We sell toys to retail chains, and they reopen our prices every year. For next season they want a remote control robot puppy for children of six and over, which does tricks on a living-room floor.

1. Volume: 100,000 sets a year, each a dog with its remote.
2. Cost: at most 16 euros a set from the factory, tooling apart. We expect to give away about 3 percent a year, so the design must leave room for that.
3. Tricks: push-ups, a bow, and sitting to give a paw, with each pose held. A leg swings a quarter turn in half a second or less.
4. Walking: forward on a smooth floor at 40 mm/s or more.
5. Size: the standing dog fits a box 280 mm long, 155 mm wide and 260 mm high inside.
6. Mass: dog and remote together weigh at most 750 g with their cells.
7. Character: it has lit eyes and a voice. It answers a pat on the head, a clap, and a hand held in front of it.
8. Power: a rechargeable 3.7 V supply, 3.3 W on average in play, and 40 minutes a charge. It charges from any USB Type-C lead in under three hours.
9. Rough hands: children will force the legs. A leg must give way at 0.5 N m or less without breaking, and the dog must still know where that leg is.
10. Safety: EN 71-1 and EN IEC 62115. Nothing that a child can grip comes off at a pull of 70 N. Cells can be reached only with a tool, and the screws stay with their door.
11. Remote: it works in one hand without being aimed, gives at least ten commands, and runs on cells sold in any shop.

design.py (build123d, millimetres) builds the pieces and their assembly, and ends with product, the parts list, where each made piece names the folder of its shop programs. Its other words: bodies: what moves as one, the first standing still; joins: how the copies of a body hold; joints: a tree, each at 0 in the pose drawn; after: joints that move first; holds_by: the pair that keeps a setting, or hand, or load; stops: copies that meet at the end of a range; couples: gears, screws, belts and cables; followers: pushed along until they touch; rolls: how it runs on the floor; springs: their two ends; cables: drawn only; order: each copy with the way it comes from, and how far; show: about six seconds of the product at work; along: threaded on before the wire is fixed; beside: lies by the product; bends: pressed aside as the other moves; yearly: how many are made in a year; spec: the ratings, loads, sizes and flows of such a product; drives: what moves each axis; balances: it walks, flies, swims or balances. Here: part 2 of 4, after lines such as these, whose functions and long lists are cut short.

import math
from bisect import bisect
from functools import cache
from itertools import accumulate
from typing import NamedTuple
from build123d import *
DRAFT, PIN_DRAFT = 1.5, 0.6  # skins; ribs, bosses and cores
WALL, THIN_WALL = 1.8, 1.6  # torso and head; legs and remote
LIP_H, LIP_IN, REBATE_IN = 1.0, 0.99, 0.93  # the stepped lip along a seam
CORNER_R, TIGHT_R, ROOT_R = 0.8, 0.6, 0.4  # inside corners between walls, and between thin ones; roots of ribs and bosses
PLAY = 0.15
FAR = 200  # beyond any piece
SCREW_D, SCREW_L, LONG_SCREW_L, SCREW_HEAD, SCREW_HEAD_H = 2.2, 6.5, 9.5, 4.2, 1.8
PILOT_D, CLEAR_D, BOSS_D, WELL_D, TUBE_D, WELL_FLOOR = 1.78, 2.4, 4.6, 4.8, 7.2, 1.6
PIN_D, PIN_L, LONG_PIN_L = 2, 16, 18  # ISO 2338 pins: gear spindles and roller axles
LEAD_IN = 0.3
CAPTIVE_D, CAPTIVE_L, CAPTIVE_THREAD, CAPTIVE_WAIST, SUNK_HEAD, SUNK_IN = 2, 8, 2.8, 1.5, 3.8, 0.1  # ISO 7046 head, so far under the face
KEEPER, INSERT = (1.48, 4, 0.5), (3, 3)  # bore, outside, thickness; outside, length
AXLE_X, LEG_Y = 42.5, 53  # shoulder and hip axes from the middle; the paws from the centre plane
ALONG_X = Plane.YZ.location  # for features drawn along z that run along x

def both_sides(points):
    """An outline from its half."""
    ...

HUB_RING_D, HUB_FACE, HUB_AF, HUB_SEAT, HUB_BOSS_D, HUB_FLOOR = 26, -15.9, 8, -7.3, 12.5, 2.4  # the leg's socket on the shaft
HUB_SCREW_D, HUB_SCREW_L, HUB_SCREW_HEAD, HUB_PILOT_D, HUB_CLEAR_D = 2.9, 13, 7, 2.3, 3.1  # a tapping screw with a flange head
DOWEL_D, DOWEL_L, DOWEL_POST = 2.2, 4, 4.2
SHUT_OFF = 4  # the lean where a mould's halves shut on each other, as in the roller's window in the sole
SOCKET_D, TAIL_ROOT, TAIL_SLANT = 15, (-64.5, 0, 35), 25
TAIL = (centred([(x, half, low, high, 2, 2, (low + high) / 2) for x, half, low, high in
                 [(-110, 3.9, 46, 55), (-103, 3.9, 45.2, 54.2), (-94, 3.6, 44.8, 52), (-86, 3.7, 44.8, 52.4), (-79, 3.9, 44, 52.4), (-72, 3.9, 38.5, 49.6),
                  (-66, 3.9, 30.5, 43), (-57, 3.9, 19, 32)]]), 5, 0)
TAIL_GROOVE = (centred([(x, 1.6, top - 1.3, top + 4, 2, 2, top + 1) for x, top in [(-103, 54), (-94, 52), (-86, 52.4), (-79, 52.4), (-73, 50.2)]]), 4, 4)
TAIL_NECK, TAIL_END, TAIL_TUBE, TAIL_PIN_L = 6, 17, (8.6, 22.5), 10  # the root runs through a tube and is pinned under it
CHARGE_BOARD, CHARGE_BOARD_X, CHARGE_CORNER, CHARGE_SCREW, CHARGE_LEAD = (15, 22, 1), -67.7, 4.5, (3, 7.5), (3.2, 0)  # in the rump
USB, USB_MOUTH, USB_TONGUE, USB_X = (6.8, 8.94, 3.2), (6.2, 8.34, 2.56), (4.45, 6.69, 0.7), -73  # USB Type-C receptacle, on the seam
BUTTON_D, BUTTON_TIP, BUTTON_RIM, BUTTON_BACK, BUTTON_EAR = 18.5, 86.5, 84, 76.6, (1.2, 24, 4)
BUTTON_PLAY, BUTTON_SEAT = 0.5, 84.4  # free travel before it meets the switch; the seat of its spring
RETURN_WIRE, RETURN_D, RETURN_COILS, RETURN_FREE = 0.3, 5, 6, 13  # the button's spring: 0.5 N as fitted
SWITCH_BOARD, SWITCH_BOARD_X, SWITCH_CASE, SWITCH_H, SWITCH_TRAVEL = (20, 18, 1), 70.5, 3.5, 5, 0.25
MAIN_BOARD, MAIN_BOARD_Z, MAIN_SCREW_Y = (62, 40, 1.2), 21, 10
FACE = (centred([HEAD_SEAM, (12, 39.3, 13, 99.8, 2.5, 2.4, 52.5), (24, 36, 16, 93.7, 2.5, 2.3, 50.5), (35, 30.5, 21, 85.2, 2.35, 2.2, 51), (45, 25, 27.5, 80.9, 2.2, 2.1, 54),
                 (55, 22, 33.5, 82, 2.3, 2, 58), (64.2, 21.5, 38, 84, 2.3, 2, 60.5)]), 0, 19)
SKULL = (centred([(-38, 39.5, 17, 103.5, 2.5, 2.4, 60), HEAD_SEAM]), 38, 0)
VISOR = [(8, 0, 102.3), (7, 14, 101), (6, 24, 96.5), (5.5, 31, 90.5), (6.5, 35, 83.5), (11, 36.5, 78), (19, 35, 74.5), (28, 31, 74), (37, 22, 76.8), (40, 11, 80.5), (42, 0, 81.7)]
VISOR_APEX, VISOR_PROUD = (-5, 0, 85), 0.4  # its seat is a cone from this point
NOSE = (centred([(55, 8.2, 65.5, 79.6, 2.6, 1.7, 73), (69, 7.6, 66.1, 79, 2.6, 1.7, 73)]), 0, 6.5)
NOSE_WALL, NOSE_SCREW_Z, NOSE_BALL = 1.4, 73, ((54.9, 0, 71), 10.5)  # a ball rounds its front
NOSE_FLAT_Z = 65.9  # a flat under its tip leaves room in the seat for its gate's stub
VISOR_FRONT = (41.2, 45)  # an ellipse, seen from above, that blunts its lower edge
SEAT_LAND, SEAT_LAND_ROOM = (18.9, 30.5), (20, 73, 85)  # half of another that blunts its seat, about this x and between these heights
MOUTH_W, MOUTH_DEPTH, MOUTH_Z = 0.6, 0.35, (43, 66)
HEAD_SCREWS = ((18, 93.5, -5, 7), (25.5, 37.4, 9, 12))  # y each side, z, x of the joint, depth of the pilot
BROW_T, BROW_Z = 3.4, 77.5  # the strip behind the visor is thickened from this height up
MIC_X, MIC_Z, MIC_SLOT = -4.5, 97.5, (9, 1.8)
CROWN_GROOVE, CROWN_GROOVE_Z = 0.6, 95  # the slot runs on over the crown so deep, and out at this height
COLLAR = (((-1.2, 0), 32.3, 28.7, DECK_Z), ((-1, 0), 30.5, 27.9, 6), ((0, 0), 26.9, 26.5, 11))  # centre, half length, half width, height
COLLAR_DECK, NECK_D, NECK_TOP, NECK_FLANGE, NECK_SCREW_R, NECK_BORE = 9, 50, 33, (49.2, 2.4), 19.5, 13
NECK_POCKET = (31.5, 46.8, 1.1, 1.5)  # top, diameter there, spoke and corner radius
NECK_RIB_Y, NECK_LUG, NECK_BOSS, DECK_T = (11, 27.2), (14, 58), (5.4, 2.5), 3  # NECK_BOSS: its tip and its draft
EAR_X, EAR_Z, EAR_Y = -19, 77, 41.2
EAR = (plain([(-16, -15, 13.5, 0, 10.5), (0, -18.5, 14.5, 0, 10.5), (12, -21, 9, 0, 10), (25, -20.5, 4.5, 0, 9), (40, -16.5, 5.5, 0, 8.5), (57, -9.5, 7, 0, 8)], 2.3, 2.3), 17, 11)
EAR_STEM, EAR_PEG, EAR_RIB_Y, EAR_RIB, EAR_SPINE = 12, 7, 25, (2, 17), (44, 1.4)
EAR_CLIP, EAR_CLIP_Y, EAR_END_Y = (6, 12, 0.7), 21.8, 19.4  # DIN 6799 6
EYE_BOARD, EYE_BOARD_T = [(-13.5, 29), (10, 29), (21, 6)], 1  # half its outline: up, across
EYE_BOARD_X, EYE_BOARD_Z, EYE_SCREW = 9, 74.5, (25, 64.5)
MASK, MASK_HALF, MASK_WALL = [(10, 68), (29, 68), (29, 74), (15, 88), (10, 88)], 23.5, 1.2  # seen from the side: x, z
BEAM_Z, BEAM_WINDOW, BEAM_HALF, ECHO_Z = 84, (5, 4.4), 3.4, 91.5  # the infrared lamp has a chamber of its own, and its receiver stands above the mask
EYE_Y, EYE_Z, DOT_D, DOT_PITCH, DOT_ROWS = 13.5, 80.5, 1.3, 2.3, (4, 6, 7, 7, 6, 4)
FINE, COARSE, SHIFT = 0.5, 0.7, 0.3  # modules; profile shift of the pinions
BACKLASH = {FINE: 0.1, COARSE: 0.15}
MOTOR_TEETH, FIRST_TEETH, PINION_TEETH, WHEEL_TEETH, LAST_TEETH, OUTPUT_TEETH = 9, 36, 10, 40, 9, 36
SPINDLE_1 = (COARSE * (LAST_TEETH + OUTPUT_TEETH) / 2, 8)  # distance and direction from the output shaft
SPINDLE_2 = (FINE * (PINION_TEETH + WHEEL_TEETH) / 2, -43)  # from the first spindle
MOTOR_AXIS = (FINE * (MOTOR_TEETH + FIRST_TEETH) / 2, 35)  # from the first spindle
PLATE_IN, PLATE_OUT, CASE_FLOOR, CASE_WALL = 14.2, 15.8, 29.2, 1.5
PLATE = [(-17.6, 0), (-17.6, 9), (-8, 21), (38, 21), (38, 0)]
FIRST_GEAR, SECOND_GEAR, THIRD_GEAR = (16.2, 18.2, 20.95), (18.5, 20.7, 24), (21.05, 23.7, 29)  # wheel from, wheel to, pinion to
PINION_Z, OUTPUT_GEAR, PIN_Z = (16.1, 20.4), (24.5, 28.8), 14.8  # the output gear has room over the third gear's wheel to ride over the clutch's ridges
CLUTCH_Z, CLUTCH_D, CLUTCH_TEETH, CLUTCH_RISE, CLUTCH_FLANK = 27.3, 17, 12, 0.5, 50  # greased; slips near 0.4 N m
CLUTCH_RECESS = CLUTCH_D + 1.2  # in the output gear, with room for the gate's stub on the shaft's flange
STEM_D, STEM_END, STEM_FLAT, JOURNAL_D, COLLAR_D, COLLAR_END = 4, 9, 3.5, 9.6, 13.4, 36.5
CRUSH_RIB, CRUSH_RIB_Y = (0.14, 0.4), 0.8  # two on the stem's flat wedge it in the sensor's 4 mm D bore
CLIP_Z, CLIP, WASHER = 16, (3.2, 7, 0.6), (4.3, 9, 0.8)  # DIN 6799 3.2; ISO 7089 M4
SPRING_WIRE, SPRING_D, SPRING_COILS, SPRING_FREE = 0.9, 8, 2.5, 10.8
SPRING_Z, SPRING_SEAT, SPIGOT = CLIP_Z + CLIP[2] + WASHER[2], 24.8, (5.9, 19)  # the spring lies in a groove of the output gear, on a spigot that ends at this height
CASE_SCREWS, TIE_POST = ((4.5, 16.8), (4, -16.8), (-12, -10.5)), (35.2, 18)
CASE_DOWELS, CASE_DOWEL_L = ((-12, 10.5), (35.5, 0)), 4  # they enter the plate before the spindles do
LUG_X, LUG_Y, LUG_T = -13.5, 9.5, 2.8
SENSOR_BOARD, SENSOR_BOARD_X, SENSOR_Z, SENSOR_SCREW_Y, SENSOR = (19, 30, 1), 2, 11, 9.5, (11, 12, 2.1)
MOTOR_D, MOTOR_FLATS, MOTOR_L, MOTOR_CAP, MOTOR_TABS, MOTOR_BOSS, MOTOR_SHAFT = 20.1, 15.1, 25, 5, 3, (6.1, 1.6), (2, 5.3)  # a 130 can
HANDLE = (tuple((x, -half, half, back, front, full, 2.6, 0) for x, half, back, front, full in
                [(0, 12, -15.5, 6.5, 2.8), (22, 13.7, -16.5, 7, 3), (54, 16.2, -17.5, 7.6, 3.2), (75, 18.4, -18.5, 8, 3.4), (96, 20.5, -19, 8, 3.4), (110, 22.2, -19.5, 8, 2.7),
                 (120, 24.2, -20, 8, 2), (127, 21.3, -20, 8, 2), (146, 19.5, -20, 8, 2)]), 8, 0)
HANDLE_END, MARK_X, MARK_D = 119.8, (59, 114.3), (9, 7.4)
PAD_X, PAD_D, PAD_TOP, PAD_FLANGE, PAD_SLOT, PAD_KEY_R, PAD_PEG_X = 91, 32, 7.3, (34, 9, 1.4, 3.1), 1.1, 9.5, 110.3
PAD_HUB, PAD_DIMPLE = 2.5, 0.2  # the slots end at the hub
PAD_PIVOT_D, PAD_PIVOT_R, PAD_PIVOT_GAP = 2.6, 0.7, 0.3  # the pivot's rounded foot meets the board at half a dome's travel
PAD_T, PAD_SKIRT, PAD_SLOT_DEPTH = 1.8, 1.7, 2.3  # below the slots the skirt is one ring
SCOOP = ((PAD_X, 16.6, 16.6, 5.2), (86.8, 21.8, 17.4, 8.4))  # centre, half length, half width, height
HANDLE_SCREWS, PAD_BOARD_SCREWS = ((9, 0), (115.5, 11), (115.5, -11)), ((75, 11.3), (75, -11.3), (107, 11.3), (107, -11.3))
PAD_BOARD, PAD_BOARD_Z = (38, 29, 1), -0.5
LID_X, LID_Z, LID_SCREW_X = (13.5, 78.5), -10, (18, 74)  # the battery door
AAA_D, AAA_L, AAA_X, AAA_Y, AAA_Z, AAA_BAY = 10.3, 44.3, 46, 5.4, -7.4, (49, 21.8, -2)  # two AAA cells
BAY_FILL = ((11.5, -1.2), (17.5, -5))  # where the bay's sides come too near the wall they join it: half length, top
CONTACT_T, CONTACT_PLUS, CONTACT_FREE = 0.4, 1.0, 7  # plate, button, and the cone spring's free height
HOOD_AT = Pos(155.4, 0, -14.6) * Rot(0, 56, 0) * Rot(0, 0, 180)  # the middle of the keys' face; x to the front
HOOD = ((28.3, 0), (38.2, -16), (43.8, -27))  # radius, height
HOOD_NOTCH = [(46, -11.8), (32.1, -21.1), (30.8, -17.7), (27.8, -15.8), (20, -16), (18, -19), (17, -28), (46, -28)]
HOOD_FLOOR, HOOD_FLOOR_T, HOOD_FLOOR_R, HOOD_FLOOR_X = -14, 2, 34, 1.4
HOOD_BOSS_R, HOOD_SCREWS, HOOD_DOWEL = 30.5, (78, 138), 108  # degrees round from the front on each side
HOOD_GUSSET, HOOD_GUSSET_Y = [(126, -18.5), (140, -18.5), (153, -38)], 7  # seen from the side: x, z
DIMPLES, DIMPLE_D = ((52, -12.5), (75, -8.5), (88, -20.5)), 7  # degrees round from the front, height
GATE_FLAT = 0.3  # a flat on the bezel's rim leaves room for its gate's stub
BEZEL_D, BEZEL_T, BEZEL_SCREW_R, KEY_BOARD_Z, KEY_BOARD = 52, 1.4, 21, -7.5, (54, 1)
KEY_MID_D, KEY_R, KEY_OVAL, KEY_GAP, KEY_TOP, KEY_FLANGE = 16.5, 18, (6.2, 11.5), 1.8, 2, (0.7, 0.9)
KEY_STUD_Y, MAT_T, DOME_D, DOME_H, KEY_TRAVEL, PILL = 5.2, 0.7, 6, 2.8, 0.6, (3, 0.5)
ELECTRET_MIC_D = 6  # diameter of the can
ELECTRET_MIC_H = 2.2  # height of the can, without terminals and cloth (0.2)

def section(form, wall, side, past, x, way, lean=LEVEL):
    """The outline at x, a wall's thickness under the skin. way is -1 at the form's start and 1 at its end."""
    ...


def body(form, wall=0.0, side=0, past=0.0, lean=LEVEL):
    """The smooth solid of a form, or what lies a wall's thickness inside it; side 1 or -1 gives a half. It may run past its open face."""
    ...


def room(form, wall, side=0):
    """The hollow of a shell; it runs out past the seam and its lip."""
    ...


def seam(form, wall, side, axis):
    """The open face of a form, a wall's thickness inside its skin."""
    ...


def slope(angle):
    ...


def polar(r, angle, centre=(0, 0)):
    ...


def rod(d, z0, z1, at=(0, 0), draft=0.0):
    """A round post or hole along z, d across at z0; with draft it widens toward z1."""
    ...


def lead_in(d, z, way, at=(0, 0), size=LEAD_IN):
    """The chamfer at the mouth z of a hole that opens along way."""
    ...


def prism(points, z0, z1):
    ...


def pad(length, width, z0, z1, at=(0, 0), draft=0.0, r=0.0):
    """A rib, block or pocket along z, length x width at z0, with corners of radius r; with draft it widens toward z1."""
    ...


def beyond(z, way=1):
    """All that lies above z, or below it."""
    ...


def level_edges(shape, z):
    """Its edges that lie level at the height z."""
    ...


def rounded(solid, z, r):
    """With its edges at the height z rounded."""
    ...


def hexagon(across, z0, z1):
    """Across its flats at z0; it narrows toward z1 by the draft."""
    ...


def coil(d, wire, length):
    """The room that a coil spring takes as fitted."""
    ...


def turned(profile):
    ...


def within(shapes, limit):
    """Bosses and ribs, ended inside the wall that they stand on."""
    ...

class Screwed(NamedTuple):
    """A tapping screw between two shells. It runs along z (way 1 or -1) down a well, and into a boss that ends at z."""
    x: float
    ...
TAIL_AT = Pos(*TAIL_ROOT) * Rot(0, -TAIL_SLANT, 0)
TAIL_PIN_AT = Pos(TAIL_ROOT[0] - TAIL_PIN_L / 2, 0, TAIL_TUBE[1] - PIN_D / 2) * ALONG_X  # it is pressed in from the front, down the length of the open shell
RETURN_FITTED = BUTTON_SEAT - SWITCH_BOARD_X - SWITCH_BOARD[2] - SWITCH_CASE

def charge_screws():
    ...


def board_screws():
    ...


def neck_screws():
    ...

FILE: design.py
def make_power_button():
    """Its axis is z."""
    with BuildPart() as button:
        with BuildSketch(Plane.XZ):
            with BuildLine():
                r, inner = BUTTON_D / 2, BUTTON_D / 2 - 1.3
                Polyline((r - 0.15, BUTTON_RIM), (r, BUTTON_BACK), (inner, BUTTON_BACK), (inner - 0.15, BUTTON_RIM - 0.6))
                TangentArc((0, BUTTON_TIP), (r - 0.15, BUTTON_RIM), tangent=(1, 0))
                TangentArc((0, BUTTON_TIP - 1.4), (inner - 0.15, BUTTON_RIM - 0.6), tangent=(1, 0))
                Line((0, BUTTON_TIP), (0, BUTTON_TIP - 1.4))
            make_face()
        revolve(axis=Axis.Z)
        add(pad(*BUTTON_EAR[1:], BUTTON_BACK, BUTTON_BACK + BUTTON_EAR[0]) - rod(BUTTON_D - 1.5, 70, 80))
        add([rod(3.2, SWITCH_BOARD_X + SWITCH_BOARD[2] + SWITCH_H + BUTTON_PLAY, BUTTON_TIP - 1, draft=PIN_DRAFT), rod(RETURN_D + 0.8, BUTTON_SEAT, BUTTON_TIP - 0.9)])
    return button.part


def make_button_spring():
    return coil(RETURN_D, RETURN_WIRE, RETURN_FITTED)


def make_tail():
    with BuildPart() as tail:
        add(body(TAIL) - TAIL_AT * beyond(0, -1))
        add(body(TAIL_GROOVE), mode=Mode.SUBTRACT)
        # the root, with a hole that grips its pin
        add(rod(TAIL_NECK, TAIL_END, TAIL_ROOT[2] + 3, TAIL_ROOT[:2], PIN_DRAFT) - TAIL_AT * beyond(0.3))
        add(TAIL_PIN_AT * rod(PIN_D - 0.2, 0, TAIL_PIN_L), mode=Mode.SUBTRACT)
    return tail.part


def collar_body(wall):
    skin = Solid.make_loft([Wire([Edge.make_ellipse(long - wall, wide - wall, Plane((*centre, z)))]) for centre, long, wide, z in COLLAR])
    return skin - beyond(COLLAR_DECK - wall) if wall else skin


def make_collar():
    with BuildPart() as collar:
        add(collar_body(0))
        add(rounded(collar_body(THIN_WALL), COLLAR_DECK - THIN_WALL, THIN_WALL), mode=Mode.SUBTRACT)
        add(rounded(rod(NECK_D + 0.3, COLLAR_DECK, NECK_TOP), COLLAR_DECK, CORNER_R), mode=Mode.SUBTRACT)
        add([rod(NECK_BORE, 1, NECK_TOP), *(rod(NECK_BOSS[0] + 1.2, 1, NECK_TOP, s[:2]) for s in neck_screws())], mode=Mode.SUBTRACT)
    return collar.part


def neck_flange(more):
    """A cross: its square ends keep the head from turning, and its side lugs from tilting."""
    low, top = NECK_TOP - NECK_FLANGE[1] - more, NECK_TOP + more
    return pad(NECK_FLANGE[0] + 2 * more, 2 * NECK_RIB_Y[0] + 2, low, top) + pad(NECK_LUG[0] + 2 * more, NECK_LUG[1] + 2 * more, low, top)


def neck_pocket(span):
    """The rounded room between two spokes of the neck ring that stand span degrees apart."""
    floor, (top, across, spoke, corner) = COLLAR_DECK + THIN_WALL, NECK_POCKET
    with BuildSketch(Plane((0, 0, top), x_dir=(1, 0, 0), z_dir=(0, 0, -1))) as plan:
        Circle(across / 2)
        Circle(NECK_BORE / 2 + 1.5, mode=Mode.SUBTRACT)
        for way in (-1, 1):
            Rectangle(NECK_D, spoke, rotation=way * span / 2, mode=Mode.SUBTRACT)
    room = plan.sketch.faces().sort_by(Axis.X)[-1]
    return rounded(Solid.extrude_taper(room.fillet_2d(corner, room.vertices()), (0, 0, floor - top), PIN_DRAFT), floor, CORNER_R)


def make_neck_ring():
    wide, narrow = neck_pocket(90), neck_pocket(45)
    pockets = [Rot(0, 0, half + turn) * pocket for half in (0, 180) for turn, pocket in ((0, wide), (67.5, narrow), (112.5, narrow))]
    with BuildPart() as ring:
        add(rounded(rod(NECK_D - 0.4, COLLAR_DECK, NECK_TOP, draft=PIN_DRAFT), COLLAR_DECK, THIN_WALL))  # the round lies in the collar's recess
        add(neck_flange(0))
        # the pockets leave a tube for the lead, and spokes that keep the ring round; four bosses stand under the floor
        add(rod(NECK_POCKET[1], NECK_POCKET[0], NECK_TOP + 1, draft=PIN_DRAFT), mode=Mode.SUBTRACT)
        add(pockets, mode=Mode.SUBTRACT)
        add([rod(NECK_BOSS[0], s.z, COLLAR_DECK + 0.5, s[:2], NECK_BOSS[1]) for s in neck_screws()])
        add([rod(NECK_BORE, 1, NECK_TOP, draft=PIN_DRAFT), *(s.pilot() for s in neck_screws())], mode=Mode.SUBTRACT)
    return ring.part


# ================================================================ head
def head_screws():
    """Drawn along z; they run along the head's x."""
    return [Screwed(way * y, z, x, 1, depth) for y, z, x, depth in HEAD_SCREWS for way in (-1, 1)]


def eye_screws():
    return [Screwed(way * EYE_SCREW[0], EYE_SCREW[1], EYE_BOARD_X + EYE_BOARD_T + MASK_WALL, 1, 15) for way in (-1, 1)]


NOSE_SCREW = Screwed(0, NOSE_SCREW_Z, NOSE[0][0][0], 1, 7)


@cache
def visor_cone(more=0.0):
    apex = Vector(VISOR_APEX)
    rim = Edge.make_spline([Vector(p) for p in VISOR] + [Vector(x, -y, z) for x, y, z in reversed(VISOR) if y], periodic=True)
    rays = [rim.position_at(k / 48) - apex for k in range(48)]
    normals = [ray.cross(rays[(k + 1) % 48] - rays[k - 1]).normalized() for k, ray in enumerate(rays)]
    outward = [Vector(0, n.Y, n.Z) * (more / (1 - n.X**2)) for n in normals]
    ends = [Wire([Edge.make_spline([apex + ray * (reach / ray.X) + out for ray, out in zip(rays, outward)], periodic=True, parameters=list(range(49)))]) for reach in (6, 62)]
    return Solid.make_loft(ends, ruled=True)


def seat_land(more=0.0):
    """It ends the visor's seat in a land, where the seat would run out to a feather edge inside the muzzle."""
    (long, wide), (back, low, top) = SEAT_LAND, SEAT_LAND_ROOM
    return Solid.extrude(Face(Wire([Edge.make_ellipse(long + more, wide + more, Plane((back, 0, low)))])), (0, 0, top - low)) & ALONG_X * beyond(back)


def neck_hole():
    return rod(NECK_D + 0.2, 0, NECK_TOP + 0.1)


def neck_ribs(way):
    """Four ribs in each shell hold the neck's flange; in the skull the outer two rise into the screw tubes."""
    inner, outer = NECK_RIB_Y
    top = NECK_TOP + 2.2 if way < 0 else NECK_TOP - 1
    ribs = [rib for side in (-1, 1) for rib in (pad(1.4, 24, way * 19, way * 56, (side * inner, NECK_TOP - 8), PIN_DRAFT),
                                                pad(1.6, 20, way * (LIP_H + 0.4), way * 33, (side * outer, top - 10), PIN_DRAFT))]
    return [ALONG_X * rib - neck_flange(0.1) for rib in ribs]


def nose_seat(more, z0, z1):
    """The nose's outline and more, from z0 to z1 along the head; it widens forward by the draft."""
    return Solid.make_loft([Pos(z - NOSE_SCREW.z) * section(NOSE, -more - (z - z0) * slope(1), 0, 0, NOSE_SCREW.z, -1) for z in (z0, z1)], ruled=True)


def make_face_shell():
    with BuildPart() as shell:
        add(body(FACE))
        add(pad(30, MOUTH_W, *MOUTH_Z, (65, 0)) - body(FACE, MOUTH_DEPTH), mode=Mode.SUBTRACT)
        add(room(FACE, WALL) - nose_seat(WALL, NOSE_SCREW.z - WELL_FLOOR, 70), mode=Mode.SUBTRACT)
        extrude(seam(FACE, REBATE_IN, 0, Axis.X), LIP_H + 0.2, dir=(1, 0, 0), mode=Mode.SUBTRACT)
        add(nose_seat(PLAY, NOSE_SCREW.z, 70), mode=Mode.SUBTRACT)

        # bosses and ribs
        bosses = [ALONG_X * s.boss(45 if s.y < 80 else 20) for s in head_screws() + eye_screws()]
        ties = [ALONG_X * pad(3, 10, LIP_H + 0.6, 15, (s.x, s.y + 5), PIN_DRAFT) for s in head_screws()[:2]]
        webs = [ALONG_X * pad(14, 1.2, s.z + 1.5, 45, (s.x + math.copysign(7, s.x), s.y), PIN_DRAFT) for s in head_screws()[2:]]
        brow = ALONG_X * pad(90, 40, LIP_H + 0.4, 30, (0, BROW_Z + 20), PIN_DRAFT) - body(FACE, BROW_T)
        add(within([*webs, *neck_ribs(1)], body(FACE, 1.3, 0, 10)))
        fillet(shell.edges(Select.NEW).filter_by(lambda e: e.length > 10), ROOT_R)
        add(within([*bosses, *ties, brow], body(FACE, 1.3, 0, 10)))
        add([*(ALONG_X * s.pilot() for s in head_screws() + eye_screws()), ALONG_X * rod(CLEAR_D, 45, 60, NOSE_SCREW[:2])], mode=Mode.SUBTRACT)
        add(visor_cone(), mode=Mode.SUBTRACT)
        add(seat_land(), mode=Mode.SUBTRACT)
        add(neck_hole(), mode=Mode.SUBTRACT)
    return shell.part


def ear_at(way):
    """The ear's frame in the head: x down, y forward, z toward the right."""
    return Plane((EAR_X, way * EAR_Y, EAR_Z), x_dir=(0, 0, -1), z_dir=(0, -1, 0)).location


def ear_hole(way, reach=EAR_Y):
    """The peg's hole in the rib, and the stem's hole in the wall."""
    shapes = rod(EAR_PEG + 0.25, EAR_RIB_Y - 4, EAR_RIB_Y + 1) + rod(EAR_STEM + 0.4, EAR_RIB_Y, reach)
    return Plane((EAR_X, 0, EAR_Z), x_dir=(0, 0, -1), z_dir=(0, way, 0)).location * shapes


def ear_bracket(way):
    """The rib that carries an ear's peg, tied to the wall by a web above and one below."""
    thick, high = EAR_RIB
    rib = pad(thick, high, EAR_X + 7, -45, (way * (EAR_RIB_Y - thick / 2), EAR_Z), 0.5)
    webs = [pad(20, 1.4, EAR_X + 6.5, -45, (way * (EAR_RIB_Y + 9), EAR_Z + end * (high / 2 - 1)), 0.5) for end in (-1, 1)]
    return [ALONG_X * shape for shape in (rib, *webs)]


def mic_seat():
    """A slot in the crown, and a pocket under it that is open to the seam."""
    d, high = ELECTRET_MIC_D, ELECTRET_MIC_H + 0.2
    return [ALONG_X * pad(wide, top - low, back, 3, (0, (top + low) / 2), PIN_DRAFT) for wide, low, top, back in (
        (MIC_SLOT[1], MIC_Z + 1, 110, -MIC_SLOT[0]), (d, MIC_Z, MIC_Z + high, MIC_X - d / 2), (d - 2, MIC_Z - 3, MIC_Z + 1, MIC_X - d / 2 + 1))]


def make_skull():
    with BuildPart() as shell:
        add(body(SKULL))
        extrude(seam(SKULL, LIP_IN, 0, Axis.X), LIP_H, dir=(1, 0, 0))
        add(room(SKULL, WALL), mode=Mode.SUBTRACT)
        add(ALONG_X * pad(MIC_SLOT[1] - 0.2, 20, 1 - MIC_SLOT[0], -40, (0, CROWN_GROOVE_Z + 10), PIN_DRAFT) - body(SKULL, CROWN_GROOVE), mode=Mode.SUBTRACT)

        # bosses and ribs
        tubes = [ALONG_X * s.tube() for s in head_screws()]
        mic_block = ALONG_X * pad(ELECTRET_MIC_D + 2.6, 9, -0.5, -25, (0, MIC_Z + 3.3), PIN_DRAFT)
        add(within(tubes + ear_bracket(-1) + ear_bracket(1) + neck_ribs(-1) + [mic_block], body(SKULL, 1.3, 0, 0.2) + ALONG_X * beyond(0)))
        add([ALONG_X * cut for s in head_screws() for cut in s.well()], mode=Mode.SUBTRACT)
        add([ear_hole(-1), ear_hole(1), *mic_seat()], mode=Mode.SUBTRACT)
        add(neck_hole(), mode=Mode.SUBTRACT)
    return shell.part

def make_visor():
    with BuildPart() as visor:
        add(body(FACE, -VISOR_PROUD))
        add(room(FACE, WALL - VISOR_PROUD), mode=Mode.SUBTRACT)
        add(visor_cone(-0.02), mode=Mode.INTERSECT)
        with BuildSketch():
            Ellipse(*VISOR_FRONT)
        extrude(amount=FAR, mode=Mode.INTERSECT)
    return visor.part


def nose_body(wall=0.0):
    centre, radius = NOSE_BALL
    return body(NOSE, wall, 0, 0.2 * bool(wall)) & Pos(*centre) * Rot(0, 0, 180) * Solid.make_sphere(radius - wall)


def make_nose():
    with BuildPart() as nose:
        add(nose_body())
        fillet(nose.faces().filter_by(GeomType.SPHERE)[0].outer_wire().edges(), 1.5)
        add(Pos(NOSE_SCREW.z, 0, NOSE_FLAT_Z) * Rot(0, -PIN_DRAFT, 0) * beyond(0, -1), mode=Mode.SUBTRACT)
        add(nose_body(NOSE_WALL), mode=Mode.SUBTRACT)
        add(within([ALONG_X * NOSE_SCREW.boss(15)], nose_body(NOSE_WALL / 2)))
        add(ALONG_X * NOSE_SCREW.pilot(), mode=Mode.SUBTRACT)
    return nose.part


def make_right_ear():
    shoulder, groove, end = (y - EAR_Y for y in (EAR_RIB_Y, EAR_CLIP_Y, EAR_END_Y))
    with BuildPart() as ear:
        add(body(EAR, 0, 1))
        add(room(EAR, WALL, 1), mode=Mode.SUBTRACT)
        # the stem with its ribs, and the peg that turns in the skull's bracket
        ribs = [Rot(0, 0, -11) * pad(*EAR_SPINE, 0.8, 12, (EAR_SPINE[0] / 2, 0), PIN_DRAFT), pad(EAR_SPINE[1], 40, 1, 12, draft=PIN_DRAFT)]
        add(within([rod(EAR_STEM, 0, 12, draft=PIN_DRAFT), *ribs], body(EAR, WALL / 2, 1, 0.5)))
        add([rod(EAR_STEM, 0, shoulder, draft=-PIN_DRAFT), rod(EAR_PEG, shoulder, end)])
        chamfer(ear.edges().group_by(Axis.Z)[0], 0.4)
        add([rod(EAR_STEM, groove, groove - EAR_CLIP[2] - 0.05) - rod(EAR_CLIP[0], 0, end), rod(3.4, 7.5, end, draft=PIN_DRAFT)], mode=Mode.SUBTRACT)
    return ear.part


def make_left_ear():
    return mirror(make_right_ear(), Plane.XY)


def eye_dots():
    return [(way * EYE_Y + (k - (count - 1) / 2) * DOT_PITCH, EYE_Z + (row - (len(DOT_ROWS) - 1) / 2) * DOT_PITCH * 0.9)
            for way in (-1, 1) for row, count in enumerate(DOT_ROWS) for k in range(count)]


def mask_cheek():
    """The frame of the mask's sloping face, at its lower edge; x runs downhill."""
    _, _, (front, knee), (brow, top), _ = MASK
    return Pos(front, 0, knee) * Rot(0, math.degrees(math.atan2(top - knee, front - brow)), 0)


def mask_box(inset, half, y=0.0):
    """The mask's wedge, or one of its three light chambers."""
    (back, low), (front, _), _, (_, top), _ = MASK
    box = ALONG_X * pad(2 * half, top - low - 2 * inset, back - bool(inset), front - inset, (y, (low + top) / 2), -1, 2.5 - inset) - mask_cheek() * beyond(-inset)
    return box.fillet(TIGHT_R + MASK_WALL - inset, box.edges().filter_by(lambda e: min(v.X for v in e.vertices()) > back + 1))


def make_eye_mask():
    back = MASK[0][0]
    with BuildPart() as mask:
        add(mask_box(0, MASK_HALF))
        add(ALONG_X * pad(2 * EYE_SCREW[0] + 7, 8.5, back, back + MASK_WALL, (0, EYE_SCREW[1] + 0.5), r=3))
        fillet(mask.edges(Select.NEW).filter_by(Axis.Y).sort_by(Axis.X)[-1], TIGHT_R)
        inner, outer = BEAM_HALF + MASK_WALL, MASK_HALF - MASK_WALL
        add([mask_box(MASK_WALL, BEAM_HALF), *(mask_box(MASK_WALL, (outer - inner) / 2, way * (outer + inner) / 2) for way in (-1, 1))], mode=Mode.SUBTRACT)
        add([ALONG_X * rod(DOT_D, back, 35, at) for at in eye_dots()], mode=Mode.SUBTRACT)
        add([ALONG_X * rod(CLEAR_D, back, 15, s[:2]) for s in eye_screws()], mode=Mode.SUBTRACT)
        add(ALONG_X * pad(*BEAM_WINDOW, 12, 35, (0, BEAM_Z), r=1), mode=Mode.SUBTRACT)
    return mask.part


# ================================================================ leg drive
AXIS_1 = polar(*SPINDLE_1)
AXIS_2 = polar(*SPINDLE_2, AXIS_1)
AXIS_M = polar(*MOTOR_AXIS, AXIS_1)


def teeth(module, count, shift, z0, z1):
    """A spur gear with 20 degree involute teeth and fully rounded roots, one tooth on +x."""
    pitch = module * count / 2
    base, root, tip = pitch * math.cos(math.radians(20)), pitch - (1.25 - shift) * module, pitch + (1 + shift - 0.1 * (shift > 0)) * module
    involute = lambda r: math.tan(a := math.acos(min(base / r, 1))) - a
    half = lambda r: math.degrees((module * (math.pi / 2 + 2 * shift * slope(20)) - BACKLASH[module] / 2) / (2 * pitch) + involute(pitch) - involute(r))
    low, step, edges = max(base, root + module / 2), 360 / count, []
    radii = (low, (low + tip) / 2, tip)
    for k in range(count):
        at = lambda r, turn: Vector(*polar(r, k * step + turn), z0)
        edges += [Edge.make_three_point_arc(*(at(r, way * half(r)) for r in radii)) for way in (-1, 1)]
        edges += [Edge.make_line(at(tip, -half(tip)), at(tip, half(tip))), Edge.make_three_point_arc(at(low, half(low)), at(root, step / 2), at(low, step - half(low)))]
    return Solid.extrude(Face(Wire(edges)), (0, 0, z1 - z0))


def compound_gear(levels, wheel_teeth, pinion_module=FINE, pinion_teeth=PINION_TEETH):
    z0, z1, z2 = levels
    with BuildPart() as gear:
        add(teeth(FINE, wheel_teeth, -SHIFT, z0, z1))
        add(teeth(pinion_module, pinion_teeth, SHIFT, z1, z2))
        add([rod(PIN_D + PLAY, z0, z2), lead_in(PIN_D + PLAY, z2, 1)], mode=Mode.SUBTRACT)
    return gear.part


def make_first_gear():
    return compound_gear(FIRST_GEAR, FIRST_TEETH)


def make_second_gear():
    return compound_gear(SECOND_GEAR, WHEEL_TEETH)


def make_third_gear():
    return compound_gear(THIRD_GEAR, WHEEL_TEETH, COARSE, LAST_TEETH)


def make_motor_pinion():
    with BuildPart() as pinion:
        add(teeth(FINE, MOTOR_TEETH, SHIFT, *PINION_Z))
        bore = MOTOR_SHAFT[0] - 0.09  # pressed onto the shaft's knurl until its floor meets the shaft's end
        add([rod(bore, PINION_Z[0], PLATE_IN + MOTOR_SHAFT[1]), lead_in(bore, PINION_Z[0], -1)], mode=Mode.SUBTRACT)
    return pinion.part


def clutch_teeth(more):
    """Ridges on the shaft's flange; with more, their grooves in the output gear."""
    tip, root = 0.3 + more, 0.3 + more + CLUTCH_RISE / slope(CLUTCH_FLANK)
    ridge = ALONG_X * prism([(-root, CLUTCH_Z), (-tip, CLUTCH_Z - CLUTCH_RISE - more), (tip, CLUTCH_Z - CLUTCH_RISE - more), (root, CLUTCH_Z)], 5.5 - 4 * more, CLUTCH_D / 2 - 0.2 + 4 * more)
    return [Rot(0, 0, k * 360 / CLUTCH_TEETH) * ridge for k in range(CLUTCH_TEETH)]


def make_output_gear():
    spigot, end = SPIGOT
    with BuildPart() as gear:
        add(teeth(COARSE, OUTPUT_TEETH, -SHIFT, *OUTPUT_GEAR))
        add(rod(SPRING_D + 0.3, SPRING_SEAT, OUTPUT_GEAR[0], draft=10), mode=Mode.SUBTRACT)
        add(rod(spigot, SPRING_SEAT, end, draft=-0.5))
        chamfer(gear.edges().group_by(Axis.Z)[0], LEAD_IN)
        add([rod(CLUTCH_RECESS, CLUTCH_Z, OUTPUT_GEAR[1]), rod(STEM_D + 0.2, end, CLUTCH_Z), lead_in(STEM_D + 0.2, CLUTCH_Z, 1), *clutch_teeth(0.03)], mode=Mode.SUBTRACT)
    return gear.part


HUB_TIP = LEG_Y + HUB_SEAT
HUB_SCREW = Screwed(0, 0, HUB_TIP, -1, 15)


def make_output_shaft():
    shoulder = LEG_Y + HUB_FACE - 0.3
    with BuildPart() as shaft:
        add(rod(STEM_D, STEM_END, CLUTCH_Z))
        add(rod(CLUTCH_D, CLUTCH_Z, CASE_FLOOR - 0.5))
        add(rod(JOURNAL_D + 3, CLUTCH_Z, CASE_FLOOR - 0.15))  # thrust face
        add(rod(JOURNAL_D, CASE_FLOOR - 1, shoulder, draft=-PIN_DRAFT))
        add(hexagon(HUB_AF, shoulder, HUB_TIP))  # 8 mm hexagon
        chamfer(shaft.faces().sort_by(Axis.Z)[-1].edges() + shaft.faces().sort_by(Axis.Z)[0].edges(), 0.4)
        add(clutch_teeth(0))
        add(rod(STEM_D + 1, CLIP_Z - 0.05, CLIP_Z + CLIP[2]) - rod(CLIP[0], 0, CLUTCH_Z), mode=Mode.SUBTRACT)
        add([pad(STEM_D, STEM_D, STEM_END, PLATE_IN - 0.5, (STEM_FLAT, 0)), HUB_SCREW.pilot(HUB_PILOT_D)], mode=Mode.SUBTRACT)
        flat, (high, wide) = STEM_FLAT - STEM_D / 2, CRUSH_RIB
        rib = [(flat - 0.1, SENSOR_Z - 1.2), (flat + high, SENSOR_Z), (flat + high, PLATE_IN - 0.5), (flat - 0.1, PLATE_IN - 0.5)]
        add([Rot(90, 0, 0) * prism(rib, y - wide / 2, y + wide / 2) for y in (-CRUSH_RIB_Y, CRUSH_RIB_Y)])
    return shaft.part


def make_clutch_spring():
    return coil(SPRING_D, SPRING_WIRE, SPRING_SEAT - SPRING_Z)


def case_lobes(wall):
    """Round rooms for the output gear, the two stacks of wheels and the motor's pinion."""
    wheel = FINE * (WHEEL_TEETH + 2) / 2 + 0.5
    rooms = (((0, 0), COARSE * (OUTPUT_TEETH + 2) / 2 + 0.3), (AXIS_1, wheel), (AXIS_2, wheel), (AXIS_M, 4.2))
    return [rounded(rod(2 * (r + wall), CASE_FLOOR + wall, PLATE_OUT, at, 1), CASE_FLOOR + wall, CASE_WALL / 2 + wall) for at, r in rooms]


def case_screws():
    return [Screwed(*at, PLATE_OUT, 1, 6) for at in CASE_SCREWS]


def sensor_screws():
    return [Screwed(0, way * SENSOR_SCREW_Y, SENSOR_Z, 1, 6.1) for way in (-1, 1)]


SPINDLES = ((AXIS_1, LONG_PIN_L), (AXIS_2, PIN_L))
TIE_SCREW = Screwed(TIE_POST[0], -TIE_POST[1], -PLATE_IN, 1)  # through the opposite plate into this one's post


def make_gear_case():
    with BuildPart() as case:
        add(case_lobes(CASE_WALL))
        add([rod(BOSS_D, s.z + 7.2, s.z, s[:2], 1) for s in case_screws()])
        add([Rot(0, 0, math.degrees(math.atan2(s.y, s.x))) * pad(5, 3.6, s.z + 7.2, s.z, (math.hypot(s.x, s.y) - 2.5, 0), 1) for s in case_screws()])
        add([rod(COLLAR_D - 0.2, COLLAR_END, CASE_FLOOR, draft=1), *(rod(BOSS_D, PIN_Z + length + 1, CASE_FLOOR, at, PIN_DRAFT) for at, length in SPINDLES)])
        fillet(case.edges(Select.NEW), ROOT_R)
        add([shape for at in CASE_DOWELS for shape in (rod(DOWEL_POST, PLATE_OUT + 3, PLATE_OUT, at, 1), rod(DOWEL_D, PLATE_OUT, PLATE_OUT - CASE_DOWEL_L, at, -0.5))])
        chamfer(case.edges().group_by(Axis.Z)[0], 0.5)
        add(case_lobes(0), mode=Mode.SUBTRACT)
        add(rod(3.6, SECOND_GEAR[2] + 0.15, CASE_FLOOR, AXIS_2, 2))
        fillet(level_edges(case, CASE_FLOOR).sort_by_distance((*AXIS_2, CASE_FLOOR))[0], ROOT_R)
        add([rod(PIN_D + 0.05, PLATE_OUT, PIN_Z + length + 0.05, at) for at, length in SPINDLES], mode=Mode.SUBTRACT)
        add([lead_in(PIN_D + 0.05, CASE_FLOOR, -1, AXIS_1), lead_in(PIN_D + 0.05, SECOND_GEAR[2] + 0.15, -1, AXIS_2)], mode=Mode.SUBTRACT)
        add([rod(JOURNAL_D + 0.2, CASE_FLOOR - 1, COLLAR_END, draft=-PIN_DRAFT), rod(JOURNAL_D, CASE_FLOOR + 0.4, CASE_FLOOR, draft=45), *(s.pilot() for s in case_screws())], mode=Mode.SUBTRACT)
    return case.part


def motor_can(more, z0, z1, at=(0, 0), draft=0.0):
    return rod(MOTOR_D + 2 * more, z0, z1, at, draft) & pad(2 * MOTOR_D, MOTOR_FLATS + 2 * more, z0, z1, at, draft)


def make_motor_plate():
    """It closes the gear case, holds its own motor by the front and the opposite one by the rear bearing."""
    opposite, bearing = (AXIS_M[0], -AXIS_M[1]), MOTOR_L + MOTOR_TABS / 2 - PLATE_IN
    with BuildPart() as plate:
        with BuildSketch(Plane.XY.offset(PLATE_IN)) as outline:
            Polygon(*both_sides(PLATE[1:-1]), align=None)
            fillet(outline.vertices(), 2.5)
        extrude(amount=PLATE_OUT - PLATE_IN)
        # the motor's cradle, the seat of the opposite one, the posts, and the slotted lug for the torso's post
        lug = pad(7, LUG_T - 0.12, LUG_Y - 3, PLATE_IN, (LUG_X, 0), PIN_DRAFT) - Pos(LUG_X, 0, LUG_Y - 4) * Rot(90, 0, 0) * pad(CLEAR_D, 8 + CLEAR_D, -2, 2, r=CLEAR_D / 2 - 0.05)
        add([motor_can(1.3, PLATE_IN - 7, PLATE_IN, AXIS_M, PIN_DRAFT), rod(MOTOR_BOSS[0] + 2.4, bearing - 1.2, PLATE_IN, opposite), lug])
        add([rod(4.1, -PLATE_IN, PLATE_IN, TIE_SCREW[:2], PIN_DRAFT), *(s.boss(s.depth + 1) for s in sensor_screws()), rod(3.7, PLATE_OUT, SECOND_GEAR[0] - 0.15, AXIS_2, -1)])
        faces = plate.faces().filter_by(Plane.XY).sort_by(SortBy.AREA)[-2:]
        fillet([edge for face in faces for root in face.inner_wires() for edge in root.edges()], ROOT_R)
        add(rounded(motor_can(0.05, PLATE_IN, PLATE_IN - 8, AXIS_M, PIN_DRAFT), PLATE_IN, TIGHT_R), mode=Mode.SUBTRACT)
        add([rod(MOTOR_BOSS[0] + 0.15, 0, bearing, opposite), rod(MOTOR_BOSS[0] - 2.2, 0, PLATE_IN, opposite)], mode=Mode.SUBTRACT)
        add(motor_can(0, PLATE_IN - 6.3, PLATE_IN - 7, AXIS_M, 35), mode=Mode.SUBTRACT)  # lead-in
        add(rod(3.6, PLATE_OUT, FIRST_GEAR[0] - 0.1, AXIS_1))
        holes = [(STEM_D + 0.2, (0, 0)), (MOTOR_BOSS[0] + 0.1, AXIS_M), (CLEAR_D, TIE_POST), *((CLEAR_D, at) for at in CASE_SCREWS), *((DOWEL_D + 0.05, at) for at in CASE_DOWELS)]
        add([rod(d, PLATE_IN, PLATE_OUT, at) for d, at in holes], mode=Mode.SUBTRACT)
        add([rod(PIN_D + 0.05, PIN_Z - 0.05, SECOND_GEAR[0], at) for at in (AXIS_1, AXIS_2)], mode=Mode.SUBTRACT)
        mouths = [(STEM_D + 0.2, PLATE_OUT, 1, (0, 0)), (PIN_D + 0.05, FIRST_GEAR[0] - 0.1, 1, AXIS_1), (PIN_D + 0.05, SECOND_GEAR[0] - 0.15, 1, AXIS_2),
                  (MOTOR_BOSS[0] + 0.1, PLATE_IN, -1, AXIS_M), (MOTOR_BOSS[0] + 0.15, bearing - 1.2, -1, opposite), *((DOWEL_D + 0.05, PLATE_OUT, 1, at) for at in CASE_DOWELS)]
        add([lead_in(*mouth) for mouth in mouths], mode=Mode.SUBTRACT)
        add([TIE_SCREW.pilot(), rod(2, -4, PLATE_OUT, TIE_SCREW[:2], PIN_DRAFT), *(s.pilot() for s in sensor_screws())], mode=Mode.SUBTRACT)
    return plate.part


# ================================================================ remote
def handle_screws():
    return [Screwed(x, y, -3, 1, 7) for x, y in HANDLE_SCREWS]


def pad_board_screws():
    return [Screwed(x, y, PAD_BOARD_Z, 1, 6.1) for x, y in PAD_BOARD_SCREWS]


def lid_screws():
    return [Screwed(x, 0, LID_Z, 1, 7.5) for x in LID_SCREW_X]


def hood_screws():
    return [Screwed(*polar(HOOD_BOSS_R, way * turn), HOOD_FLOOR, 1, 5.5) for turn in HOOD_SCREWS for way in (-1, 1)]


def hood_dowels():
    return [polar(HOOD_BOSS_R, way * HOOD_DOWEL) for way in (-1, 1)]


def hood_holes():
    """For screws and dowels, square to the hood's floor: diameter and place."""
    return [*((CLEAR_D, s[:2]) for s in hood_screws()), *((DOWEL_D + 0.1, at) for at in hood_dowels())]


def bezel_screws():
    return [Screwed(*polar(BEZEL_SCREW_R, 45 + 90 * k), KEY_BOARD_Z, 1, 6) for k in range(4)]


def scoop(more=0.0):
    """The dish round the pad; with more, its underside."""
    rims = [Wire([Edge.make_ellipse(long + more, wide + more, Plane((x, 0, z - more)))]) for x, long, wide, z in SCOOP]
    return Solid.make_loft(rims, ruled=True)


def make_handle_front():
    past_end = pad(60, 80, -30, 30, (HANDLE_END + 30, 0))
    with BuildPart() as shell:
        add(body(HANDLE, 0, 1))
        for x in MARK_X:
            add(rod(MARK_D[0], 3, 10, (x, 0)) - rod(MARK_D[1], 3, 10, (x, 0)) - body(HANDLE, 0.4, 1), mode=Mode.SUBTRACT)
        add(room(HANDLE, WALL, 1), mode=Mode.SUBTRACT)
        extrude(seam(HANDLE, REBATE_IN, 1, Axis.Z), LIP_H + 0.2, dir=(0, 0, 1), mode=Mode.SUBTRACT)
        stems = [scoop(1.5), *(s.boss(14) for s in handle_screws() + pad_board_screws()), rod(1.8, PAD_BOARD_Z, 10, (PAD_PEG_X, 0), PIN_DRAFT)]
        add(within(stems, body(HANDLE, 1.2, 1, 0.2) + beyond(0, -1)))
        add(scoop(), mode=Mode.SUBTRACT)
        add([rod(PAD_D + 0.5, 0, 9, (PAD_X, 0)), *(s.pilot() for s in handle_screws() + pad_board_screws())], mode=Mode.SUBTRACT)
        add(past_end, mode=Mode.SUBTRACT)
    return shell.part


def lid_room(more):
    return pad(LID_X[1] - LID_X[0] + 2 * more, 60, LID_Z + more, -30, (sum(LID_X) / 2, 0), 1)


def aaa_bay(more):
    return pad(AAA_BAY[0] + 2 * more, AAA_BAY[1] + 1.8 * more, AAA_BAY[2] + more, LID_Z + (0.5 if more else -1), (AAA_X, 0), 0.5)


def hood_floor():
    """The plate that closes the hood from below, trimmed along the handle's pull."""
    plan = Solid.extrude(HOOD_AT * Face(Wire.make_circle(HOOD_FLOOR_R, Plane((HOOD_FLOOR_X, 0, HOOD_FLOOR)))), (0, 0, -6))
    return (plan & HOOD_AT * beyond(HOOD_FLOOR - HOOD_FLOOR_T)) - beyond(-0.3)


def make_handle_back(drilled=True):
    lip = Solid.extrude(seam(HANDLE, LIP_IN, 1, Axis.Z), (0, 0, LIP_H)) - pad(60, 80, -5, 5, (HANDLE_END + 29, 0))
    gussets = [Rot(90, 0, 0) * prism(HOOD_GUSSET, y - 2, y + 2) & pad(60, 2, 0, -40, (HANDLE_END + 10, -y), -PIN_DRAFT) for y in (-HOOD_GUSSET_Y, HOOD_GUSSET_Y)]
    with BuildPart() as shell:
        add(body(HANDLE, 0, -1))
        add(lip)
        add(gussets)
        add(HOOD_AT * beyond(HOOD_FLOOR - 0.2), mode=Mode.SUBTRACT)
        add(hood_floor())
        fillet(shell.edges(Select.NEW).filter_by(lambda e: abs(Plane(HOOD_AT).to_local_coords(e @ 0.5).Z - HOOD_FLOOR + HOOD_FLOOR_T) < 0.01), CORNER_R)
        add(room(HANDLE, WALL, -1) - lid_room(1.3), mode=Mode.SUBTRACT)
        fillet(shell.edges().filter_by(GeomType.BSPLINE).filter_by(lambda e: e.bounding_box().size.X < 0.5 and LID_X[0] - 2 < e.center().X < LID_X[1] + 2), TIGHT_R)

        # battery bay and bosses
        inner = [aaa_bay(1.2), *(pad(4, 50, AAA_BAY[2] + 1.2, LID_Z + 0.5, (AAA_X + end * (AAA_BAY[0] / 2 - 0.7), 0), 0.5) for end in (-1, 1)),
                 *(pad(2 * reach, 50, top, LID_Z + 0.5, (AAA_X - AAA_BAY[0] / 2 + reach, 0), 0.5) for reach, top in BAY_FILL),
                 *(s.insert_boss(s.depth - 0.2) for s in lid_screws()), *(s.tube(20) for s in handle_screws())]
        add(within(inner, body(HANDLE, 1.2, -1, 0.2)))
        add(lid_room(0), mode=Mode.SUBTRACT)
        add([rounded(aaa_bay(0), AAA_BAY[2], TIGHT_R), *(cut for s in lid_screws() for cut in s.insert_seat()), *(cut for s in handle_screws() for cut in s.well(20))], mode=Mode.SUBTRACT)
        add([pad(1, 2, AAA_BAY[2], LID_Z, (AAA_X + end * (AAA_BAY[0] / 2 - CONTACT_T - 0.48), way * (AAA_BAY[1] / 2 - 0.4))) for end in (-1, 1) for way in (-1, 1)])  # hold the contacts
        add([rod(2, -3, 0, (AAA_X + AAA_BAY[0] / 2 - 1.3, way * AAA_Y)) for way in (-1, 1)], mode=Mode.SUBTRACT)
        if drilled:
            add([HOOD_AT * rod(d, HOOD_FLOOR, HOOD_FLOOR - HOOD_FLOOR_T - 1, at) for d, at in hood_holes()], mode=Mode.SUBTRACT)
    return shell.part


def make_remote_door():
    with BuildPart() as door:
        add(body(HANDLE, 0, -1))
        add(room(HANDLE, THIN_WALL, -1) - [rod(TUBE_D - 0.6, LID_Z, -25, s[:2], PIN_DRAFT) for s in lid_screws()], mode=Mode.SUBTRACT)
        add(pad(LID_X[1] - LID_X[0] - 0.3, 60, LID_Z, -30, (sum(LID_X) / 2, 0), -0.6), mode=Mode.INTERSECT)
        add([cut for s in lid_screws() for cut in (s.well(10)[0], s.countersink())], mode=Mode.SUBTRACT)
    return door.part


def hood_cone(wall):
    (r0, z0), (r1, z1), (r2, z2) = HOOD
    inset, low = 1.16 * wall, z2 - bool(wall) * 0.01
    arc = Edge.make_three_point_arc((r0 - inset, 0, z0), (r1 - inset, 0, z1), (r2 - inset, 0, low))
    rest = Wire.make_polygon([(r2 - inset, 0, low), (0, 0, low), (0, 0, z0), (r0 - inset, 0, z0)], close=False)
    return Solid.revolve(Face(Wire([arc, *rest.edges()])), 360, Axis.Z).rotate(Axis.Z, 170)


def dimples():
    """Shallow dishes on the hood's flanks, open upward."""
    (r0, _), (r1, z1), _ = HOOD
    for turn, z in DIMPLES:
        r = r0 + (r1 - r0) * z / z1 + (0.2 if z > z1 else -0.3)
        for way in (-1, 1):
            yield Rot(0, 0, way * turn) * Pos(r, 0, z) * Rot(0, 60, 0) * rod(DIMPLE_D - 2, -0.55, 0.6, draft=62)


def make_hood():
    with BuildPart() as hood:
        add(hood_cone(0))
        add(hood_cone(WALL) - beyond(-BEZEL_T - 1.2), mode=Mode.SUBTRACT)
        add(rod(BEZEL_D + 1.6, KEY_BOARD_Z, -BEZEL_T, draft=1))  # the board's seat
        add(within([*(s.boss(12) for s in hood_screws()), *(rod(DOWEL_POST, HOOD_FLOOR, -2, at, PIN_DRAFT) for at in hood_dowels())], hood_cone(0.8)))
        add([Pos(*at, HOOD_FLOOR) * turned([(0, 0), (DOWEL_D / 2, 0), (DOWEL_D / 2, -HOOD_FLOOR_T), (DOWEL_D / 2 - 0.5, -HOOD_FLOOR_T - 0.5), (0, -HOOD_FLOOR_T - 0.5)])
             for at in hood_dowels()])
        add([rod(BEZEL_D + 0.5, -BEZEL_T, 1), rod(BEZEL_D - 1.6, 0, KEY_BOARD_Z - 1, draft=1), *(s.pilot() for s in hood_screws())], mode=Mode.SUBTRACT)
        add(Rot(90, 0, 0) * prism(HOOD_NOTCH, -50, 50), mode=Mode.SUBTRACT)
        add(list(dimples()), mode=Mode.SUBTRACT)
    return hood.part


def key_shape(more, middle):
    """The middle key, or half an oval, as a face on z = 0."""
    if middle:
        return Face(Wire.make_circle(KEY_MID_D / 2 + more))
    oval = Face(Wire([Edge.make_ellipse(KEY_OVAL[1] + more, KEY_OVAL[0] + more)])).rotate(Axis.Z, -90)
    return (oval - Face.make_rect(40, 40, Plane((0, KEY_GAP / 2 - more - 20, 0)))).face()


def key_block(more, z0, z1, middle):
    """It narrows upward by the draft."""
    foot, top = key_shape(more, middle), key_shape(more - (z1 - z0) * slope(1), middle)
    return Solid.make_loft([Pos(0, 0, z0) * foot.outer_wire(), Pos(0, 0, z1) * top.outer_wire()], ruled=True)


def outer_keys():
    return [Rot(0, 0, 90 * k) * Pos(KEY_R) * Rot(0, 0, turn) for k in range(4) for turn in (180, 0)]


def key_spots():
    return [(0, 0), *(tuple((place * Pos(0, KEY_STUD_Y)).position)[:2] for place in outer_keys())]


def pad_spots():
    return [polar(PAD_KEY_R, 90 * k, (PAD_X, 0)) for k in range(4)]


def make_bezel():
    with BuildPart() as bezel:
        add(rod(BEZEL_D, -BEZEL_T, 0))
        add(ALONG_X * beyond(BEZEL_D / 2 - GATE_FLAT), mode=Mode.SUBTRACT)
        add([rod(BOSS_D - 0.4, s.z, -BEZEL_T, s[:2], PIN_DRAFT) for s in bezel_screws()])
        add([key_block(0.2, -BEZEL_T, 0, True), *(place * key_block(0.2, -BEZEL_T, 0, False) for place in outer_keys()), *(s.pilot() for s in bezel_screws())], mode=Mode.SUBTRACT)
    return bezel.part


def key_cap(middle):
    """A loose key: its dome presses its flange up against the bezel."""
    top, low = -BEZEL_T, -BEZEL_T - KEY_FLANGE[1]
    with BuildPart() as cap:
        add(key_block(0, top, KEY_TOP, middle))
        add(key_block(KEY_FLANGE[0], low, top, middle))
        chamfer(cap.edges().group_by(Axis.Z)[-1], 0.4)
        add(key_block(-1.2, low, KEY_TOP - 1.3, middle), mode=Mode.SUBTRACT)
        add(rod(2.2, KEY_BOARD_Z + DOME_H, KEY_TOP - 1, (0, 0 if middle else KEY_STUD_Y), PIN_DRAFT))
    return cap.part


def make_middle_key():
    return key_cap(True)


def make_outer_key():
    return key_cap(False)


def pad_hollow():
    with BuildPart() as hollow:
        add(rod(PAD_D - 2 * PAD_SKIRT, PAD_TOP - PAD_T, PAD_BOARD_Z, (PAD_X, 0), SHUT_OFF))
        fillet(hollow.edges().group_by(Axis.Z)[-1], PAD_T / 2)
    return hollow.part


def make_pad():
    """Four sector keys, slotted apart above a closed skirt; they rest on their domes, and rock as one on a centre pivot."""
    flange, wide, low, high = PAD_FLANGE
    with BuildPart() as keys:
        add(rod(PAD_D, high, PAD_TOP, (PAD_X, 0), -1))
        fillet(keys.edges().group_by(Axis.Z)[-1], 0.6)
        add([rod(PAD_D, low, high, (PAD_X, 0)), rod(flange, low, high, (PAD_X, 0)) & pad(40, wide, low, high, (PAD_X, 0)), pad(7, 5, low, high, (PAD_PEG_X - 1, 0), r=2)])
        add([pad_hollow(), rod(2.1, low, high, (PAD_PEG_X, 0))], mode=Mode.SUBTRACT)
        add(rod(PAD_HUB, PAD_TOP - PAD_DIMPLE, PAD_TOP, (PAD_X, 0), 75), mode=Mode.SUBTRACT)
        add([Pos(PAD_X) * Rot(0, 0, 45 + 90 * k) * pad(PAD_D / 2, PAD_SLOT, PAD_TOP - PAD_SLOT_DEPTH, PAD_TOP, (PAD_D / 4 + PAD_HUB, 0), PIN_DRAFT) for k in range(4)], mode=Mode.SUBTRACT)
        add(rod(PAD_PIVOT_D, PAD_BOARD_Z + PAD_PIVOT_GAP, PAD_TOP - 0.5, (PAD_X, 0), PIN_DRAFT))
        fillet(keys.edges().group_by(Axis.Z)[0], PAD_PIVOT_R)
        add([rod(2.4, PAD_BOARD_Z + DOME_H, PAD_TOP - 1, at, PIN_DRAFT) for at in pad_spots()])
    return keys.part


def domes(spots, z, wall=0.0):
    return [rod(DOME_D - 2.3 * wall, z, z + DOME_H - 2 * wall, at, -22) for at in spots]


def rubber_mat(sheet, spots, z):
    """A silicone sheet with a snap dome for each key; a stud under each dome carries its pill."""
    with BuildPart() as mat:
        add([sheet, *domes(spots, z)])
        add(domes(spots, z, 0.5), mode=Mode.SUBTRACT)
        add([rod(PILL[0], z + KEY_TRAVEL + PILL[1], z + DOME_H - 0.5, at) for at in spots])
    return mat.part


def make_key_mat():
    z0, z1 = KEY_BOARD_Z, KEY_BOARD_Z + MAT_T
    return rubber_mat(rod(BEZEL_D - 2.4, z0, z1) - [rod(BOSS_D - 0.2, z0, z1, s[:2]) for s in bezel_screws()], key_spots(), z0)


def make_pad_mat():
    z0, z1 = PAD_BOARD_Z, PAD_BOARD_Z + MAT_T
    holes = [rod(1.9, z0, z1, (PAD_PEG_X, 0)), rod(PAD_PIVOT_D + 0.3, z0, z1, (PAD_X, 0)), *(rod(BOSS_D + 0.2, z0, z1, s[:2]) for s in pad_board_screws()[2:])]
    return rubber_mat(pad(34.5, 24.6, z0, z1, (PAD_X + 4, 0), r=1) - holes, pad_spots(), z0)


# ================================================================ circuit boards
def board(size, holes, corner=1.5):
    with BuildPart() as bare:
        with BuildSketch():
            RectangleRounded(*size[:2], corner)
            for x, y, d in holes:
                with Locations((x, y)):
                    Circle(d / 2, mode=Mode.SUBTRACT)
        extrude(amount=size[2])
    return bare.part


MAIN_HOLES = [(s.x, s.y, CLEAR_D) for s in board_screws()]
SENSOR_HOLES = [(-SENSOR_BOARD_X, 0, STEM_D + 1), *((-SENSOR_BOARD_X, s.y, CLEAR_D) for s in sensor_screws())]
EYE_HOLES = [(s.x, s.y - EYE_BOARD_Z, CLEAR_D) for s in eye_screws()]
EYE_OUTLINE = [(y, z) for z, y in both_sides(EYE_BOARD)]
CHARGE_HOLES = [(s.x - CHARGE_BOARD_X, s.y, CLEAR_D) for s in charge_screws()]

PAD_HOLES = [(s.x - PAD_X, s.y, CLEAR_D) for s in pad_board_screws()]
KEY_HOLES = [(s.x, s.y, CLEAR_D) for s in bezel_screws()]


def make_main_board():
    return board(MAIN_BOARD, MAIN_HOLES)


def make_sensor_board():
    return board(SENSOR_BOARD, SENSOR_HOLES)


def make_eye_board():
    with BuildPart() as bare:
        add(prism(EYE_OUTLINE, 0, EYE_BOARD_T))
        add([rod(d, 0, EYE_BOARD_T, (x, y)) for x, y, d in EYE_HOLES], mode=Mode.SUBTRACT)
    return bare.part


def make_charge_board():
    return board(CHARGE_BOARD, CHARGE_HOLES, CHARGE_CORNER)


def make_switch_board():
    return board(SWITCH_BOARD, [], 1)


def make_pad_board():
    return board(PAD_BOARD, PAD_HOLES)


def make_key_board():
    with BuildPart() as bare:
        add(rod(KEY_BOARD[0], 0, KEY_BOARD[1]))
        add([rod(d, 0, KEY_BOARD[1], (x, y)) for x, y, d in KEY_HOLES], mode=Mode.SUBTRACT)
    return bare.part


# ================================================================ bought parts
def make_screw(length):
    r, head = SCREW_D / 2, SCREW_HEAD / 2
    with BuildPart() as screw:
        add(turned([(0, -length), (0.2, -length), (r, 1.75 - length), (r, 0), (head, 0), (head, 1.05), (1.4, SCREW_HEAD_H), (0, SCREW_HEAD_H)]))
        add([pad(*size, 0.8, SCREW_HEAD_H) for size in ((2.2, 0.5), (0.5, 2.2))], mode=Mode.SUBTRACT)
    return screw.part


def make_hub_screw():
    r, flange = HUB_SCREW_D / 2, HUB_SCREW_HEAD / 2
    with BuildPart() as screw:
        add(turned([(0, -HUB_SCREW_L), (0.3, -HUB_SCREW_L), (r, 2.3 - HUB_SCREW_L), (r, 0), (flange, 0), (flange, 0.7), (2.6, 0.7), (2.6, 1.5), (1.8, 2.4), (0, 2.4)]))
        add([pad(*size, 1, 2.4) for size in ((2.9, 0.6), (0.6, 2.9))], mode=Mode.SUBTRACT)
    return screw.part


def make_captive_screw():
    r, waist, head, thread = CAPTIVE_D / 2, CAPTIVE_WAIST / 2, SUNK_HEAD / 2, CAPTIVE_THREAD - CAPTIVE_L
    with BuildPart() as screw:
        add(turned([(0, -CAPTIVE_L), (r - 0.2, -CAPTIVE_L), (r, 0.2 - CAPTIVE_L), (r, thread), (waist, thread), (waist, waist - head), (head, 0), (0, 0)]))
        add([pad(*size, -0.8, 0) for size in ((1.9, 0.5), (0.5, 1.9))], mode=Mode.SUBTRACT)
    return screw.part


def make_insert():
    return turned([(CAPTIVE_D / 2, 0), (INSERT[0] / 2, 0), (INSERT[0] / 2, -INSERT[1]), (CAPTIVE_D / 2, -INSERT[1])])


def make_charge_socket():
    """Its mouth opens to -z."""
    deep, wide, high = USB
    with BuildPart() as socket:
        add(pad(wide, high, -deep / 2, deep / 2, r=1.2))
        add(pad(*USB_MOUTH[1:], -deep / 2, USB_MOUTH[0] - deep / 2, r=1), mode=Mode.SUBTRACT)
        add(pad(*USB_TONGUE[1:], USB_MOUTH[0] - deep / 2, USB_MOUTH[0] - USB_TONGUE[0] - deep / 2))
    return socket.part


def make_pin(length):
    r = PIN_D / 2
    return turned([(0, 0), (r - 0.2, 0), (r, 0.2), (r, length - 0.2), (r - 0.2, length), (0, length)])


def make_washer(bore, outside, thick):
    return turned([(bore / 2, 0), (outside / 2, 0), (outside / 2, thick), (bore / 2, thick)])


def make_clip(groove, outside, thick):
    with BuildPart() as clip:
        with BuildSketch():
            Circle(outside / 2)
            Circle(groove / 2, mode=Mode.SUBTRACT)
            Rectangle(outside, 0.85 * groove, align=(Align.MIN, Align.CENTER), mode=Mode.SUBTRACT)
        extrude(amount=thick)
    return clip.part
